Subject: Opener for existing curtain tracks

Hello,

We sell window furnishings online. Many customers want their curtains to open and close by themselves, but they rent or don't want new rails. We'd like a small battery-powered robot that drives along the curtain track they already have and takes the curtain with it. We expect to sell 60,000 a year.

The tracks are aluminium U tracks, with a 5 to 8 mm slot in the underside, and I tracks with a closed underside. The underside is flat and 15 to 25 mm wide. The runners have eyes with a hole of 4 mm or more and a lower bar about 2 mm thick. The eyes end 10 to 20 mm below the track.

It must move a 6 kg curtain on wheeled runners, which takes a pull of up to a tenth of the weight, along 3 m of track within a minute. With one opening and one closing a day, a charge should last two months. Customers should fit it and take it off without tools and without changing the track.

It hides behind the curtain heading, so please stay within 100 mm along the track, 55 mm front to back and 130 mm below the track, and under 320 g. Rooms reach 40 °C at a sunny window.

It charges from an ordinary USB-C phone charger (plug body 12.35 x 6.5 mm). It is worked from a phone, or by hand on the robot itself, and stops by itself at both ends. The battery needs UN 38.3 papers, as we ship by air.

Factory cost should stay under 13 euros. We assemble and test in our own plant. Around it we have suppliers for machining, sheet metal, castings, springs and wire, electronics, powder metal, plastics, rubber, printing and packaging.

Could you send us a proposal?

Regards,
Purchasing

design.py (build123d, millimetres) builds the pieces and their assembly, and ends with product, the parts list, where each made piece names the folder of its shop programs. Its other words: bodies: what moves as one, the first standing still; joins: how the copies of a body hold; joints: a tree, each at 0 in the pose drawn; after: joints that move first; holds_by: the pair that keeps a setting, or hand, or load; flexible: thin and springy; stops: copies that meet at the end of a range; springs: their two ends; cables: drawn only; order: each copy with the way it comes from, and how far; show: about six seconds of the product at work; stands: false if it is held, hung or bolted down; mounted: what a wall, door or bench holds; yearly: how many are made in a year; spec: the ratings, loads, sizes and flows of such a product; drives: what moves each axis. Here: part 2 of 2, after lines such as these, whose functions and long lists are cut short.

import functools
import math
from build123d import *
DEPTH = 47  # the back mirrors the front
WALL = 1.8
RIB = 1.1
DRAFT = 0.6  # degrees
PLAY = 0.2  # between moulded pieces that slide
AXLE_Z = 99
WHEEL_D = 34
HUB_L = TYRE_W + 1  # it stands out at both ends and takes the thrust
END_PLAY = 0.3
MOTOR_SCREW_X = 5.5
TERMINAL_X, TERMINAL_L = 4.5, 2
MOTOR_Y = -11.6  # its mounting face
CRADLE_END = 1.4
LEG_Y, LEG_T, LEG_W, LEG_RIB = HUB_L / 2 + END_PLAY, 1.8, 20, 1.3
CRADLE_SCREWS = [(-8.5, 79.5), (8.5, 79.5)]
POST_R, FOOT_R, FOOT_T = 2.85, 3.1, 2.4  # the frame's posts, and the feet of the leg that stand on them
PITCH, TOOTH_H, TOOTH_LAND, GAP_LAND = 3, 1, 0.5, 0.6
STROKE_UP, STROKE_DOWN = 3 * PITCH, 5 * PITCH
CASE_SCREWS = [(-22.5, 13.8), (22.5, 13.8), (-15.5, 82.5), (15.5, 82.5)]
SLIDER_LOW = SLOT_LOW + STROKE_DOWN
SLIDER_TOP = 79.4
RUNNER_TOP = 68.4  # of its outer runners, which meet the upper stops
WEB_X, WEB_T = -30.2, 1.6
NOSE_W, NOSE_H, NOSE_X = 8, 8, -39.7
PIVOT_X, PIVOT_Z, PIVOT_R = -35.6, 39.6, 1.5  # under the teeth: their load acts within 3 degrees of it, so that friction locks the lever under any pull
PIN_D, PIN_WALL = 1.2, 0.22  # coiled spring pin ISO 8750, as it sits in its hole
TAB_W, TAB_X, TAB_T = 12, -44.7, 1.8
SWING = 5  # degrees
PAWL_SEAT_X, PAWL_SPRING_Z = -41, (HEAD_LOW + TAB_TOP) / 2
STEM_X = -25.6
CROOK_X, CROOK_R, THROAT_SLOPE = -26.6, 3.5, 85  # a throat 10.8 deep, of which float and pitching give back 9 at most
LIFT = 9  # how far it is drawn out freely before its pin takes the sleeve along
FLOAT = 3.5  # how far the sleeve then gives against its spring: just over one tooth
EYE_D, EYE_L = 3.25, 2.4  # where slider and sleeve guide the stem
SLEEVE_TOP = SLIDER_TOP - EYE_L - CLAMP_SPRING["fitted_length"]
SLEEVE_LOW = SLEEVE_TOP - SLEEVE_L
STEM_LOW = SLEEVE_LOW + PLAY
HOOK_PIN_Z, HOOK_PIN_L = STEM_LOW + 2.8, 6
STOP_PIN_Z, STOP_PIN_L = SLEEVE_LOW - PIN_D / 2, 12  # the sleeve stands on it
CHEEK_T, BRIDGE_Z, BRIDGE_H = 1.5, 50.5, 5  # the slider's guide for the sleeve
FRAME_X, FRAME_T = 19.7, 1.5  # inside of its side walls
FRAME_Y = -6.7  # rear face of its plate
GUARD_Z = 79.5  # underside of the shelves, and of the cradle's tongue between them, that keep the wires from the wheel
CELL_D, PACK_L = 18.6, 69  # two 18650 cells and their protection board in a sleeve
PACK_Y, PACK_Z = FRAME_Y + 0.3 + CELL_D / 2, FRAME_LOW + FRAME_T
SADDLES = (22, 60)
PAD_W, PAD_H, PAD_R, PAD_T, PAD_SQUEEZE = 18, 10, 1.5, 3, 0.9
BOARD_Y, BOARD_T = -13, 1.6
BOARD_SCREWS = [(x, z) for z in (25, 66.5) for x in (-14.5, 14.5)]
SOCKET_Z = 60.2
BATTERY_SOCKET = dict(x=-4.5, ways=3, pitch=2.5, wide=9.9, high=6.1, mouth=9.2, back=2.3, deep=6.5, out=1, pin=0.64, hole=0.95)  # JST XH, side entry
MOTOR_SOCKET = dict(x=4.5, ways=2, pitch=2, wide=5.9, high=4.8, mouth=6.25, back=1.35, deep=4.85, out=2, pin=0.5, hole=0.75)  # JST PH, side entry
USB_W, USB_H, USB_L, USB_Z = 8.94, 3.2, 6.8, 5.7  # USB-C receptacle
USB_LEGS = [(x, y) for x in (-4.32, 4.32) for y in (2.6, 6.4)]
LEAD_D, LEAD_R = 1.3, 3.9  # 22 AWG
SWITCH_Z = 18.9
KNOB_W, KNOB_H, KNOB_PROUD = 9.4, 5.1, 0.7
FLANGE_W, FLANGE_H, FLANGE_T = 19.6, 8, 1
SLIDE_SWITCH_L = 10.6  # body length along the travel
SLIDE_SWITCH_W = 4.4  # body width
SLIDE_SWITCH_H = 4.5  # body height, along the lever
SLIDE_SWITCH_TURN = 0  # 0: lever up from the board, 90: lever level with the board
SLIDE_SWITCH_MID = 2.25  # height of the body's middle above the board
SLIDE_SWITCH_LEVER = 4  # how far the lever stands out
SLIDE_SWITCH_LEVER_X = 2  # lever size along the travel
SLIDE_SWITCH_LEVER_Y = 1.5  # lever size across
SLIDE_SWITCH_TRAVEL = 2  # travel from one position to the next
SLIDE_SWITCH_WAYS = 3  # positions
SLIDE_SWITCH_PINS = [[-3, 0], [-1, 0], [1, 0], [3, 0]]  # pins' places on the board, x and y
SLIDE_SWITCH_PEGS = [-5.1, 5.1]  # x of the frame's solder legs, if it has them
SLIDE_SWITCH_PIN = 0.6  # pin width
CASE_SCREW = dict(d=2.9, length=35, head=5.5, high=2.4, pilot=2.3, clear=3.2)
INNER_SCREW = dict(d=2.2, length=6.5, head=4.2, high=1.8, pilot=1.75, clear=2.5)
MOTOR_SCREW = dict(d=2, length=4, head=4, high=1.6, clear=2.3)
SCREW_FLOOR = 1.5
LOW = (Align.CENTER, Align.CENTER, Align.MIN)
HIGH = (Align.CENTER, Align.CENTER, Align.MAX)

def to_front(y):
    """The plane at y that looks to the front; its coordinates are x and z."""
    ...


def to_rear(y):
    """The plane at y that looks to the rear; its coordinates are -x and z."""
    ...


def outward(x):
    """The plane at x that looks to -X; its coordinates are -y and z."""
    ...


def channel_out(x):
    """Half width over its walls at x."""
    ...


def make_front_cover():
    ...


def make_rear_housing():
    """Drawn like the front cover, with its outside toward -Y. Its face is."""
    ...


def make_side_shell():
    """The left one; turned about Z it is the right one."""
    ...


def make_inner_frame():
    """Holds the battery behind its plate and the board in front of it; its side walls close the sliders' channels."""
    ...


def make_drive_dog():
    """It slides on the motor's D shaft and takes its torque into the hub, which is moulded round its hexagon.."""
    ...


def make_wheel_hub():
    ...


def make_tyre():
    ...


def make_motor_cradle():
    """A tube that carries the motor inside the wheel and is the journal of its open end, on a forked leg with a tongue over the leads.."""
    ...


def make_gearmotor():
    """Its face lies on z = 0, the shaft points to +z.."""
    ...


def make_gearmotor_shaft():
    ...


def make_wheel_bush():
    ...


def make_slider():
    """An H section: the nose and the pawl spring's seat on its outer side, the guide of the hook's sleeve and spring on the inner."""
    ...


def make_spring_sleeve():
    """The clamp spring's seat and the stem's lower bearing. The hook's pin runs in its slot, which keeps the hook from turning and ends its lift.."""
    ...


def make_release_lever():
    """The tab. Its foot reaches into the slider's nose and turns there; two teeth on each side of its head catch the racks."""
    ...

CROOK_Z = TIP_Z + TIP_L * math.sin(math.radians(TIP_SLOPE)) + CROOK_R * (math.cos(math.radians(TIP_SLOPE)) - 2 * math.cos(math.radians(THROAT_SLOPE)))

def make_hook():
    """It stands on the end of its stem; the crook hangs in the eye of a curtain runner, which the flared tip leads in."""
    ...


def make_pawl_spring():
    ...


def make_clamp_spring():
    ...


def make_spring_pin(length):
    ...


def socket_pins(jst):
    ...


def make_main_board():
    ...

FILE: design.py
def make_usb_socket():
    """Its mouth lies on y = 0."""
    with BuildPart() as socket:
        with BuildSketch(to_rear(0)):
            with Locations((0, USB_H / 2)):
                RectangleRounded(USB_W, USB_H, 1.3)
        extrude(amount=USB_L)
        with BuildSketch(to_rear(0)):
            with Locations((0, USB_H / 2)):
                RectangleRounded(8.34, 2.56, 1.1)
                Rectangle(6.69, 0.7, mode=Mode.SUBTRACT)
        extrude(amount=6.2, mode=Mode.SUBTRACT)
        with Locations(*[(x, y, 1.4) for x, y in USB_LEGS]):
            Box(0.25, 0.8, 2.4, align=HIGH)
    return socket.part


def make_socket(jst):
    """Its pins stand on y = 0, its mouth looks to +y."""
    wide, high, mouth, deep = jst["wide"], jst["high"], jst["mouth"], jst["deep"]
    with BuildPart() as socket:
        with Locations((0, mouth)):
            Box(wide, mouth + jst["back"], high, align=(Align.CENTER, Align.MAX, Align.MIN))
        with Locations((0, mouth, high / 2)):
            Box(wide - 1.1, deep, high - 1.2, align=(Align.CENTER, Align.MAX, Align.CENTER), mode=Mode.SUBTRACT)
            Box(1.4, deep - 0.6, high, align=(Align.CENTER, Align.MAX, Align.MIN), mode=Mode.SUBTRACT)
        with Locations(*[(x, 0) for x in socket_pins(jst)]):
            Box(jst["pin"], jst["pin"], 3.4, align=HIGH)
    return socket.part


def make_plug(jst):
    wide, high, deep = jst["wide"], jst["high"], jst["deep"]
    with BuildPart() as plug:
        with Locations((0, jst["mouth"], high / 2)):
            Box(wide - 1.06, deep - 0.1, high - 1.16, align=(Align.CENTER, Align.MAX, Align.CENTER))
            Box(1.2, deep - 0.8, high / 2 - 0.1, align=(Align.CENTER, Align.MAX, Align.MIN))  # key
            Box(wide - 0.1, jst["out"], high - 0.3, align=(Align.CENTER, Align.MIN, Align.CENTER))
    return plug.part


def make_slide_switch_body():
    run = SLIDE_SWITCH_TRAVEL * (SLIDE_SWITCH_WAYS - 1)
    with BuildPart() as body:
        with Locations(Location((0, 0, SLIDE_SWITCH_MID), (SLIDE_SWITCH_TURN, 0, 0))):
            Box(SLIDE_SWITCH_L - 0.4, SLIDE_SWITCH_W - 0.4, SLIDE_SWITCH_H)  # base
            with Locations((0, 0, 0.4)):
                Box(SLIDE_SWITCH_L, SLIDE_SWITCH_W, SLIDE_SWITCH_H - 0.8)  # steel frame folded round it
            with Locations((0, 0, SLIDE_SWITCH_H / 2)):
                Box(SLIDE_SWITCH_LEVER_X + run + 0.2, SLIDE_SWITCH_LEVER_Y + 0.2, 2, mode=Mode.SUBTRACT)
        with Locations(*[(x, y, -1.2) for x, y in SLIDE_SWITCH_PINS]):
            Box(SLIDE_SWITCH_PIN, 0.4, 4)
        for x in SLIDE_SWITCH_PEGS:
            with Locations((x, 0, -1)):
                Box(0.3, 1.1, 4)
    return body.part


def make_slide_switch_lever():
    with BuildPart() as lever:  # drawn at the -x end of its travel
        with Locations(Location((-SLIDE_SWITCH_TRAVEL * (SLIDE_SWITCH_WAYS - 1) / 2, 0, SLIDE_SWITCH_MID), (SLIDE_SWITCH_TURN, 0, 0))):
            with Locations((0, 0, SLIDE_SWITCH_H / 2 - 0.95)):
                Box(SLIDE_SWITCH_LEVER_X, SLIDE_SWITCH_LEVER_Y, SLIDE_SWITCH_LEVER + 0.95, align=(Align.CENTER, Align.CENTER, Align.MIN))
    return lever.part


CAP_FLANGE_Z = DEPTH / 2 - WALL - PLAY + BOARD_Y - BOARD_T  # above the board


def make_switch_cap():
    face = CAP_FLANGE_Z + PLAY + WALL + KNOB_PROUD
    with BuildPart() as cap:
        with BuildSketch(Plane.XY.offset(CAP_FLANGE_Z)):
            SlotOverall(KNOB_W, KNOB_H)
        extrude(amount=face - CAP_FLANGE_Z, taper=DRAFT)
        fillet(cap.faces().sort_by(Axis.Z)[-1].edges(), 0.4)
        with BuildSketch(Plane.XZ):  # ridge for the thumb
            with Locations((0, face - 0.6)):
                Circle(0.9)
        extrude(amount=KNOB_H / 2 - 0.45, both=True)
        with BuildSketch(Plane.XY.offset(CAP_FLANGE_Z)):
            RectangleRounded(FLANGE_W, FLANGE_H, 1)
        extrude(amount=-FLANGE_T)
        with BuildSketch(Plane.XY.offset(SLIDE_SWITCH_H + PLAY)):  # loose socket of the switch's lever; the cover's rails guide the cap
            RectangleRounded(SLIDE_SWITCH_LEVER_X + PLAY + 2 * RIB, SLIDE_SWITCH_LEVER_Y + 3 * PLAY + 2 * RIB, 0.8)
        extrude(amount=CAP_FLANGE_Z - SLIDE_SWITCH_H - PLAY)
        with Locations((0, 0, SLIDE_SWITCH_H)):
            Box(SLIDE_SWITCH_LEVER_X + PLAY, SLIDE_SWITCH_LEVER_Y + 3 * PLAY, SLIDE_SWITCH_LEVER + PLAY, align=LOW, mode=Mode.SUBTRACT)
        chamfer(cap.faces().sort_by(Axis.Z)[0].inner_wires()[0].edges(), 0.3)
    return cap.part


def make_battery_pack():
    with BuildPart() as pack:
        with BuildSketch():
            SlotOverall(2 * CELL_D, CELL_D)
        extrude(amount=PACK_L)
        fillet(pack.faces().filter_by(Axis.Z).edges(), 1)
    return pack.part


def make_foam_pad():
    with BuildPart() as pad:
        with BuildSketch():
            RectangleRounded(PAD_W, PAD_H, PAD_R)
        extrude(amount=PAD_T)
    return pad.part


def make_screw(screw):
    """A pan head with a cross recess; it bears on z = 0."""
    r, head, high, length = screw["d"] / 2, screw["head"] / 2, screw["high"], screw["length"]
    point = (1.6 * r, 0.2 * r) if "pilot" in screw else (0.24 * r, 0.76 * r)
    with BuildPart() as body:
        with BuildSketch(Plane.XZ) as half:
            Polygon((0, -length), (point[1], -length), (r, point[0] - length), (r, 0), (head, 0), (head, high), (0, high), align=None)
            fillet(half.vertices().sort_by_distance((head, high))[0], high / 2)
        revolve(axis=Axis.Z)
        with Locations((0, 0, high)):
            for turn in (0, 90):
                Box(head, 0.4 * r, 0.6 * high, rotation=(0, 0, turn), align=HIGH, mode=Mode.SUBTRACT)
    return body.part


# ---------------------------------------------------------------- where things stand

SIDES = {"left": Location(), "right": Rot(0, 0, 180)}
AXLE = Pos(0, 0, AXLE_Z)
WHEEL = AXLE * Pos(0, -HUB_L / 2, 0)
MOTOR = AXLE * to_front(MOTOR_Y).location
BOARD = to_front(BOARD_Y).location
ON_BOARD = BOARD * Pos(0, 0, BOARD_T)
SWITCH = ON_BOARD * Pos(0, SWITCH_Z)
BATTERY_J, MOTOR_J = ON_BOARD * Pos(BATTERY_SOCKET["x"], SOCKET_Z), ON_BOARD * Pos(MOTOR_SOCKET["x"], SOCKET_Z)

if __name__ == "__main__":
    side_shell, slider, lever, hook = make_side_shell(), make_slider(), make_release_lever(), make_hook()
    pawl_spring, clamp_spring, sleeve, pad = make_pawl_spring(), make_clamp_spring(), make_spring_sleeve(), make_foam_pad()
    lever_pin, stop_pin, hook_pin = make_spring_pin(NOSE_W), make_spring_pin(STOP_PIN_L), make_spring_pin(HOOK_PIN_L)
    case_screw, inner_screw, motor_screw = make_screw(CASE_SCREW), make_screw(INNER_SCREW), make_screw(MOTOR_SCREW)
    assembly = Compound(children=[
        Location() * make_inner_frame(),  # Inner frame-1
        Location() * make_front_cover(),  # Front cover-1
        Rot(0, 0, 180) * make_rear_housing(),  # Rear housing-1
        *[side * side_shell for side in SIDES.values()],  # Side shell
        *[side * slider for side in SIDES.values()],  # Slider
        *[side * lever for side in SIDES.values()],  # Release lever
        *[side * to_front(NOSE_W / 2).location * Pos(PIVOT_X, PIVOT_Z) * lever_pin for side in SIDES.values()],  # Lever pin
        *[side * outward(WEB_X).location * Pos(0, PAWL_SPRING_Z) * pawl_spring for side in SIDES.values()],  # Pawl spring
        *[side * Pos(STEM_X, 0, STEM_LOW) * hook for side in SIDES.values()],  # Hook
        *[side * to_front(HOOK_PIN_L / 2).location * Pos(STEM_X, HOOK_PIN_Z) * hook_pin for side in SIDES.values()],  # Hook pin
        *[side * Pos(STEM_X, 0, SLEEVE_LOW) * sleeve for side in SIDES.values()],  # Spring sleeve
        *[side * to_front(STOP_PIN_L / 2).location * Pos(STEM_X, STOP_PIN_Z) * stop_pin for side in SIDES.values()],  # Stop pin
        *[side * Pos(STEM_X, 0, SLEEVE_TOP) * clamp_spring for side in SIDES.values()],  # Clamp spring
        AXLE * make_motor_cradle(),  # Motor cradle-1
        MOTOR * make_gearmotor(),  # Gearmotor-1
        MOTOR * make_gearmotor_shaft(),  # Gearmotor shaft-1
        *[MOTOR * Pos(x, 0, CRADLE_END) * motor_screw for x in (-MOTOR_SCREW_X, MOTOR_SCREW_X)],  # Motor screw
        WHEEL * make_drive_dog(),  # Drive dog-1
        WHEEL * make_wheel_hub(),  # Wheel hub-1
        WHEEL * make_tyre(),  # Tyre-1
        AXLE * to_front(-HUB_L / 2 - END_PLAY).location * make_wheel_bush(),  # Wheel bush-1
        Pos(0, PACK_Y, PACK_Z) * make_battery_pack(),  # Battery pack-1
        *[to_rear(PACK_Y + CELL_D / 2).location * Pos(0, z) * pad for z in SADDLES],  # Foam pad
        BOARD * make_main_board(),  # Main board-1
        ON_BOARD * Pos(0, USB_Z) * make_usb_socket(),  # USB socket-1
        BATTERY_J * make_socket(BATTERY_SOCKET),  # Battery socket-1
        BATTERY_J * make_plug(BATTERY_SOCKET),  # Battery plug-1
        MOTOR_J * make_socket(MOTOR_SOCKET),  # Motor socket-1
        MOTOR_J * make_plug(MOTOR_SOCKET),  # Motor plug-1
        SWITCH * make_slide_switch_body(),  # Slide switch-1
        SWITCH * Pos(SLIDE_SWITCH_TRAVEL, 0) * make_slide_switch_lever(),  # Slide switch lever-1
        SWITCH * make_switch_cap(),  # Switch cap-1
        *[to_rear(LEG_Y + FOOT_T).location * Pos(x, z) * inner_screw for x, z in CRADLE_SCREWS],  # Inner screw
        *[ON_BOARD * Pos(x, z) * inner_screw for x, z in BOARD_SCREWS],  # Inner screw
        *[to_rear(channel_out(-abs(x)) + SCREW_FLOOR).location * Pos(x, z) * case_screw for x, z in CASE_SCREWS],  # Case screw
    ])


# ---------------------------------------------------------------- the product

FRONT, REAR, UP, DOWN = [0, -1, 0], [0, 1, 0], [0, 0, 1], [0, 0, -1]
HANDS = (("left", 1, 1), ("right", 2, -1))  # name, number of its copies, and the way toward the middle
LEAD_Z = PACK_Z + PACK_L + LEAD_R
GATHER = 0.68  # how far the leads draw together from their plugs to the frame's notch
MOTOR_NAME = "gear motor 16 mm (030 can, steel spur gears), 6 V, 300:1, 32 rpm at 0.24 N m and 0.5 A, stall 0.72 N m at 1.3 A"
SWITCH_NAME = "slide switch SP3T, 3 positions, 10.6 x 4.4, 2 mm travel, lever 4"


def copies(name, *numbers):
    return [f"{name}-{n}" for n in numbers]


def lead(jst, pin, finish, *rest):
    """A wire from its plug over the board's top edge and through the frame's notch, and on through the rest."""
    x, y = jst["x"] + pin, BOARD_Y - BOARD_T - jst["high"] / 2
    points = [([x, y, SOCKET_Z + jst["mouth"] + jst["out"]], UP), ([x, y, LEAD_Z - LEAD_R - 1], UP), ([GATHER * x, FRAME_Y - FRAME_T - 3, LEAD_Z], REAR),
              ([GATHER * x, PACK_Y - LEAD_R, LEAD_Z], REAR), *rest]
    return {"d": LEAD_D, "finish": finish, "through": [["body", at, way] for at, way in points]}


def battery_lead(pin, finish):
    return lead(BATTERY_SOCKET, pin, finish, ([GATHER * (BATTERY_SOCKET["x"] + pin), PACK_Y, PACK_Z + PACK_L], DOWN))


def motor_lead(pin, terminal, finish):
    y, z = LEG_Y + LEG_T + LEAD_D / 2 + PLAY, GUARD_Z - LEAD_R + 0.7
    return lead(MOTOR_SOCKET, pin, finish, ([terminal, y - LEAD_R, z], REAR), ([terminal, y, z + LEAD_R], UP), ([terminal, y, AXLE_Z - 0.9], UP))


def side_steps(hand, n, way):
    inside, outside = [way, 0, 0], [-way, 0, 0]
    return [
        {"group": f"{hand} hanger", "steps": [
            {"put": [f"Slider-{n}"]},
            {"put": [f"Hook-{n}"], "from": UP, "travel": 45},
            {"put": [f"Clamp spring-{n}"], "from": DOWN, "travel": 45},  # it slides on free, and the sleeve presses it up along the stem
            {"put": [f"Spring sleeve-{n}"], "from": DOWN, "travel": 22},  # with a film of the journal's grease on it and in the slider's eye, so that the hook floats under the curtain's pull
            {"put": [f"Stop pin-{n}"], "from": [0, way, 0], "travel": 20},
            {"put": [f"Hook pin-{n}"], "from": [0, way, 0], "travel": 20},
            {"put": [f"Pawl spring-{n}"], "from": outside, "travel": 18},
            {"put": [f"Release lever-{n}"], "from": outside, "travel": 18},
            {"put": [f"Lever pin-{n}"], "from": [0, way, 0], "travel": 20}]},
        {"group": f"{hand} side", "steps": [{"put": [f"Side shell-{n}"]}, {"put": [f"@{hand} hanger"], "from": inside, "travel": 40}]},
    ]


product = {
    "name": "Curtain track robot",
    "yearly": 60000,
    "pieces": {
        "Front cover": {"folder": "front_cover", "material": "ABS", "finish": "white plastic"},
        "Rear housing": {"folder": "rear_housing", "material": "ABS", "finish": "white plastic"},
        "Side shell": {"folder": "side_shell", "material": "ABS", "finish": "white plastic"},
        "Inner frame": {"folder": "inner_frame", "material": "ABS", "finish": "white plastic"},
        "Switch cap": {"folder": "switch_cap", "material": "ABS", "finish": "white plastic"},
        "Slider": {"folder": "slider", "material": "acetal (POM)", "finish": "light grey plastic"},
        "Release lever": {"folder": "release_lever", "material": "acetal (POM)", "finish": "white plastic"},
        "Hook": {"folder": "hook", "material": "stainless steel 304", "finish": "stainless steel"},
        "Spring sleeve": {"folder": "spring_sleeve", "material": "PA6", "finish": "ivory plastic"},
        "Pawl spring": {"folder": "pawl_spring", "material": "spring steel", "finish": "zinc steel"},
        "Clamp spring": {"folder": "clamp_spring", "material": "spring steel", "finish": "zinc steel"},
        "Motor cradle": {"folder": "motor_cradle", "material": "PA6-GF30", "finish": "white plastic"},
        "Drive dog": {"folder": "drive_dog", "material": "sintered steel", "finish": "steel"},
        "Wheel hub": {"folder": "wheel_hub", "material": "acetal (POM)", "finish": "white plastic"},
        "Tyre": {"folder": "tyre", "material": "rubber EPDM", "finish": "black rubber"},
        "Foam pad": {"folder": "foam_pad", "material": "foam", "finish": "black foam"},
        "Main board": {"folder": "main_board", "material": "FR4", "finish": "green"},
        "Gearmotor": {"bought": MOTOR_NAME, "material": "steel", "finish": "zinc steel", "grams": 22,
                      "threads": [{"male": False, "d": 2, "pitch": 0.4, "from": [x, 0, 0], "to": [x, 0, -3.5]} for x in (-MOTOR_SCREW_X, MOTOR_SCREW_X)]},
        "Gearmotor shaft": {"bought": MOTOR_NAME, "material": "steel", "finish": "steel", "grams": 0.7},
        "Wheel bush": {"bought": "sintered bronze bush 6 x 10 x 4", "material": "sintered bronze SINT-A50, oil-soaked", "finish": "bronze", "grams": 1.3},
        "Battery pack": {"bought": "lithium-ion battery pack, two 18650 cells in parallel, 69 x 37 x 18.6, 3.7 V 4000 mAh, 4 A, with protection board and 10k thermistor",
                         "material": "lithium-ion cells in a PVC sleeve", "finish": "blue plastic", "grams": 92},
        "USB socket": {"bought": "USB-C receptacle GCT USB4125, 6 pins, 5 V 3 A", "material": "stainless steel", "finish": "nickel", "grams": 0.7},
        "Battery socket": {"bought": "JST S3B-XH-A socket, 3 pins, 3 A", "material": "PA66", "finish": "ivory plastic", "grams": 0.45},
        "Battery plug": {"bought": "JST XHP-3 plug, 3 pins, 3 A", "material": "PA66", "finish": "white plastic", "grams": 0.3},
        "Motor socket": {"bought": "JST S2B-PH-K socket, 2 pins, 2 A", "material": "PA66", "finish": "ivory plastic", "grams": 0.2},
        "Motor plug": {"bought": "JST PHR-2 plug, 2 pins, 2 A", "material": "PA66", "finish": "white plastic", "grams": 0.15},
        "Slide switch": {"bought": SWITCH_NAME, "material": "zinc steel", "finish": "zinc steel", "grams": 0.46},
        "Slide switch lever": {"bought": SWITCH_NAME, "material": "pom", "finish": "black plastic", "grams": 0.04},
        **{name: {"bought": f"coiled spring pin ISO 8750 {PIN_D} x {length}", "material": "stainless spring steel 301", "finish": "stainless steel", "grams": grams, "flexible": True}
           for name, length, grams in (("Lever pin", NOSE_W, 0.04), ("Stop pin", STOP_PIN_L, 0.06), ("Hook pin", HOOK_PIN_L, 0.03))},
        "Motor screw": {"bought": "ISO7045 M2x4"},
        "Inner screw": {"bought": "TAPPING 2.2x6.5"},
        "Case screw": {"bought": "TAPPING 2.9x35"},
    },
    "bodies": {
        "body": ["Inner frame-1"],
        "wheel": ["Drive dog-1", "Wheel hub-1", "Tyre-1", "Gearmotor shaft-1"],
        **{f"{hand} slider": [f"Slider-{n}", f"Lever pin-{n}", f"Stop pin-{n}", f"Pawl spring-{n}", f"Clamp spring-{n}"] for hand, n, way in HANDS},
        **{f"{hand} lever": [f"Release lever-{n}"] for hand, n, way in HANDS},
        **{f"{hand} sleeve": [f"Spring sleeve-{n}"] for hand, n, way in HANDS},
        **{f"{hand} hook": [f"Hook-{n}", f"Hook pin-{n}"] for hand, n, way in HANDS},
        "switch": ["Slide switch lever-1", "Switch cap-1"],
    },
    "joins": [
        ["Wheel hub-1", "Drive dog-1", "overmould"],
        ["Tyre-1", "Wheel hub-1", "press"],  # stretched over the keyed drum
        ["Wheel bush-1", "Front cover-1", "press"],
        *[[f"Side shell-{n}", "Inner frame-1", "snap"] for n in (1, 2)],
        *[[f"{part} plug-1", f"{part} socket-1", "press"] for part in ("Battery", "Motor")],  # plugged in by hand and held by their friction lock
        *[[f"{pin}-{n}", f"{seat}-{n}", "press"] for n in (1, 2)  # a coiled pin is 0.1 larger when free and springs in
          for pin, seat in (("Lever pin", "Slider"), ("Stop pin", "Slider"), ("Hook pin", "Hook"))],
        *[[f"Motor screw-{n}", "Gearmotor-1", "glue"] for n in (1, 2)],  # screwed tight, with thread locker
        *[[f"Foam pad-{n}", "Battery pack-1", "glue"] for n in (1, 2)],  # self-adhesive
        *[[f"{part}-1", "Main board-1", "solder"] for part in ("USB socket", "Battery socket", "Motor socket", "Slide switch")],
    ],
    "joints": [
        {"name": "wheel", "type": "hinge", "on": "body", "moves": "wheel", "at": [0, 0, AXLE_Z], "axis": REAR},
        *[joint for hand, n, way in HANDS for joint in (
            {"name": f"{hand} slide", "type": "slide", "on": "body", "moves": f"{hand} slider", "at": [way * WEB_X, 0, (SLIDER_LOW + RUNNER_TOP) / 2], "axis": UP,
             "range": [-STROKE_DOWN, STROKE_UP], "after": {f"{hand} release": SWING}, "holds_by": [f"Release lever-{n}", f"Side shell-{n}"]},  # downward it also clicks over the teeth unreleased
            {"name": f"{hand} release", "type": "hinge", "on": f"{hand} slider", "moves": f"{hand} lever", "at": [way * PIVOT_X, 0, PIVOT_Z], "axis": [0, way, 0], "range": [0, SWING]},
            {"name": f"{hand} float", "type": "slide", "on": f"{hand} slider", "moves": f"{hand} sleeve", "at": [way * STEM_X, 0, BRIDGE_Z], "axis": UP, "range": [0, FLOAT]},
            {"name": f"{hand} hook", "type": "slide", "on": f"{hand} sleeve", "moves": f"{hand} hook", "at": [way * STEM_X, 0, SLEEVE_TOP], "axis": UP, "range": [0, LIFT],
             "holds_by": "hand"})],  # drawn out by hand to its runner; taken off, it falls back into the body
        {"name": "switch", "type": "slide", "on": "body", "moves": "switch", "at": [0, BOARD_Y - BOARD_T - SLIDE_SWITCH_H, SWITCH_Z], "axis": [1, 0, 0],
         "range": [-SLIDE_SWITCH_TRAVEL, SLIDE_SWITCH_TRAVEL], "holds_by": ["Slide switch-1", "Slide switch lever-1"]},
    ],
    "stops": [
        *[stop for hand, n, way in HANDS for stop in (
            {"joint": f"{hand} slide", "at": -STROKE_DOWN, "between": [f"Slider-{n}", f"Side shell-{n}"]},
            {"joint": f"{hand} slide", "at": STROKE_UP, "between": [f"Slider-{n}", f"Side shell-{n}"]},
            {"joint": f"{hand} release", "at": 0, "between": [f"Release lever-{n}", f"Side shell-{n}"]},
            {"joint": f"{hand} release", "at": SWING, "between": [f"Release lever-{n}", f"Slider-{n}"]},
            {"joint": f"{hand} float", "at": 0, "between": [f"Spring sleeve-{n}", f"Stop pin-{n}"]},
            {"joint": f"{hand} float", "at": FLOAT, "between": [f"Spring sleeve-{n}", f"Slider-{n}"]},
            {"joint": f"{hand} hook", "at": 0, "between": [f"Hook pin-{n}", f"Spring sleeve-{n}"]},
            {"joint": f"{hand} hook", "at": LIFT, "between": [f"Hook pin-{n}", f"Spring sleeve-{n}"]})],
        *[{"joint": "switch", "at": at, "between": ["Slide switch lever-1", "Slide switch-1"]} for at in (-SLIDE_SWITCH_TRAVEL, SLIDE_SWITCH_TRAVEL)],
    ],
    "springs": [spring for hand, n, way in HANDS for spring in (
        {"copy": f"Pawl spring-{n}", "from": [f"{hand} slider", [way * WEB_X, 0, PAWL_SPRING_Z]], "to": [f"{hand} lever", [way * PAWL_SEAT_X, 0, PAWL_SPRING_Z]]},
        {"copy": f"Clamp spring-{n}", "from": [f"{hand} sleeve", [way * STEM_X, 0, SLEEVE_TOP]], "to": [f"{hand} slider", [way * STEM_X, 0, SLIDER_TOP - EYE_L]]})],
    "drives": [{"joint": "wheel", "by": ["Gearmotor-1", "Gearmotor shaft-1"], "rated": 0.24, "peak": 0.5, "speed": 192}],
    # Rails:   VBUS   5 V, 1 A       from the USB-C socket J1 to the charger U1 (TP4056, 0.8 A)
    #          VBAT   3.7 V, 3 A     from the pack, on the red and black wires to BT1 and through the resettable fuse F1; the yellow wire is its thermistor.
    #                                The stalled motor takes 2.8 A from it at 3.3 V, under which U3 starts no run
    #          +3V3   3.3 V, 0.25 A  from U2 to the controller U3 and the Bluetooth module U4, which sleeps until U3 wakes it
    #          +6V    6 V, 1.3 A     from the step-up converter U5 (85 %), which steps up only while the motor runs, to the H-bridge Q1 to Q4
    # Motor:   the H-bridge (4 A), on the red and black wires from J2. U3 reads its current on a shunt and ramps each start, to 0.93 A (0.5 N m) at most.
    #          A run ends after 0.1 s over 0.62 A (0.31 N m, 16 N at the tread); with both sliders clicked home, the tyre slips only from 0.68 A.
    #          U3 also counts the commutator's pulses on the shunt, 1800 a turn of the wheel, and ends every run at the taught count.
    # Inputs:  the slide switch SW1 (left, stop, right), the battery divider and the shunt go to U3 on the board; stop turns the bridge off
    #          It has no brake, encoder or stop button, and no cable crosses a joint.
    "cables": [
        *[battery_lead(pin, finish) for pin, finish in zip(socket_pins(BATTERY_SOCKET), ("yellow plastic", "black plastic", "red plastic"))],
        *[motor_lead(pin, terminal, finish) for pin, terminal, finish in zip(socket_pins(MOTOR_SOCKET), (-TERMINAL_X, TERMINAL_X), ("black plastic", "red plastic"))],
    ],
    "order": [
        *[step for hand in HANDS for step in side_steps(*hand)],
        {"group": "wheel", "steps": [
            {"put": ["Drive dog-1"]},
            {"put": ["Wheel hub-1"], "from": REAR, "travel": 10},  # it is not pushed on but injected round the dog
            {"put": ["Tyre-1"], "from": REAR, "travel": 40}]},
        {"group": "drive", "steps": [
            {"put": ["Motor cradle-1"]},
            {"put": ["Gearmotor-1", "Gearmotor shaft-1"], "from": REAR, "travel": 45},
            {"put": copies("Motor screw", 1, 2), "from": FRONT, "travel": 15},
            {"put": ["@wheel"], "from": FRONT, "travel": 42}]},  # onto the journal, whose grooves are first filled with grease
        {"group": "board", "steps": [
            {"put": ["Main board-1"]},
            {"put": ["USB socket-1", "Battery socket-1", "Motor socket-1"], "from": FRONT, "travel": 10},
            {"put": ["Slide switch-1", "Slide switch lever-1"], "from": FRONT, "travel": 10},
            {"put": ["Switch cap-1"], "from": FRONT, "travel": 10}]},
        {"group": "battery", "steps": [{"put": ["Battery pack-1"]}, {"put": copies("Foam pad", 1, 2), "from": REAR, "travel": 10}]},
        {"group": "front", "steps": [{"put": ["Front cover-1"]}, {"put": ["Wheel bush-1"], "from": REAR, "travel": 25}]},
        {"put": ["Inner frame-1"]},
        {"put": ["@left side"], "from": [-1, 0, 0], "travel": 30},
        {"put": ["@right side"], "from": [1, 0, 0], "travel": 30},
        {"put": ["@board"], "from": FRONT, "travel": 20},
        {"put": copies("Inner screw", 3, 4, 5, 6), "from": FRONT, "travel": 20},
        {"put": ["@battery"], "from": REAR, "travel": 35},
        {"put": ["Battery plug-1"], "path": [[0, 0, 20], [0, 40, 0]]},  # on its lead from behind, over the open notch and down into its socket
        {"put": ["@drive"], "path": [[0, 2, 0], [0, 0, 45]]},  # from above, which lays its lead into the notch, and forward onto the registers
        {"put": copies("Inner screw", 1, 2), "from": REAR, "travel": 15},
        {"put": ["Motor plug-1"], "path": [[0, 0, 7], [0, -15, 0]]},
        {"put": ["@front"], "from": FRONT, "travel": 35},
        {"put": ["Rear housing-1"], "from": REAR, "travel": 35},
        {"put": copies("Case screw", 1, 2, 3, 4), "from": REAR, "travel": 45},
    ],
    "show": [
        {"move": {"left release": SWING, "right release": SWING}, "seconds": 0.3},
        {"move": {"left slide": STROKE_UP, "right slide": STROKE_UP}, "seconds": 0.5},
        {"move": {"left hook": LIFT, "right hook": LIFT}, "seconds": 0.5},
        {"move": {"left slide": -2 * PITCH, "right slide": -2 * PITCH, "left float": PITCH, "right float": PITCH}, "seconds": 0.8},
        {"move": {"left release": 0, "right release": 0}, "seconds": 0.3},
        {"move": {"switch": SLIDE_SWITCH_TRAVEL}, "seconds": 0.2},
        {"move": {"wheel": -400}, "seconds": 1.8, "steady": True},
        {"move": {"switch": -SLIDE_SWITCH_TRAVEL}, "seconds": 0.3},
        {"move": {"wheel": 0}, "seconds": 1.8, "steady": True},
        {"move": {"switch": 0}, "seconds": 0.2},
    ],
    "stands": False,
    "mounted": copies("Hook", 1, 2),  # they hang in two runners, which travel along the track with the robot
    "spec": {
        "grams": 260,
        "volts": 3.7,
        "watts": 3.5,
        "size": [2 * -TAB_X, None, AXLE_Z + WHEEL_D / 2],
        "loads": [
            *[{"on": f"Hook-{n}", "newtons": 19, "way": UP} for n in (1, 2)],  # the clamp springs at the end of their travel
            {"on": "Tyre-1", "newtons": 35, "way": DOWN, "at": [0, 0, AXLE_Z + WHEEL_D / 2]},  # the same, less the weight
            *[{"on": "Hook-1", "newtons": 18, "way": [way, 0, 0], "at": [CROOK_X, 0, CROOK_Z + CROOK_R]} for way in (-1, 1)],  # the curtain, pushed and towed, when the run is cut off
            {"joint": "wheel", "newton_metres": 0.5},
        ],
    },
}
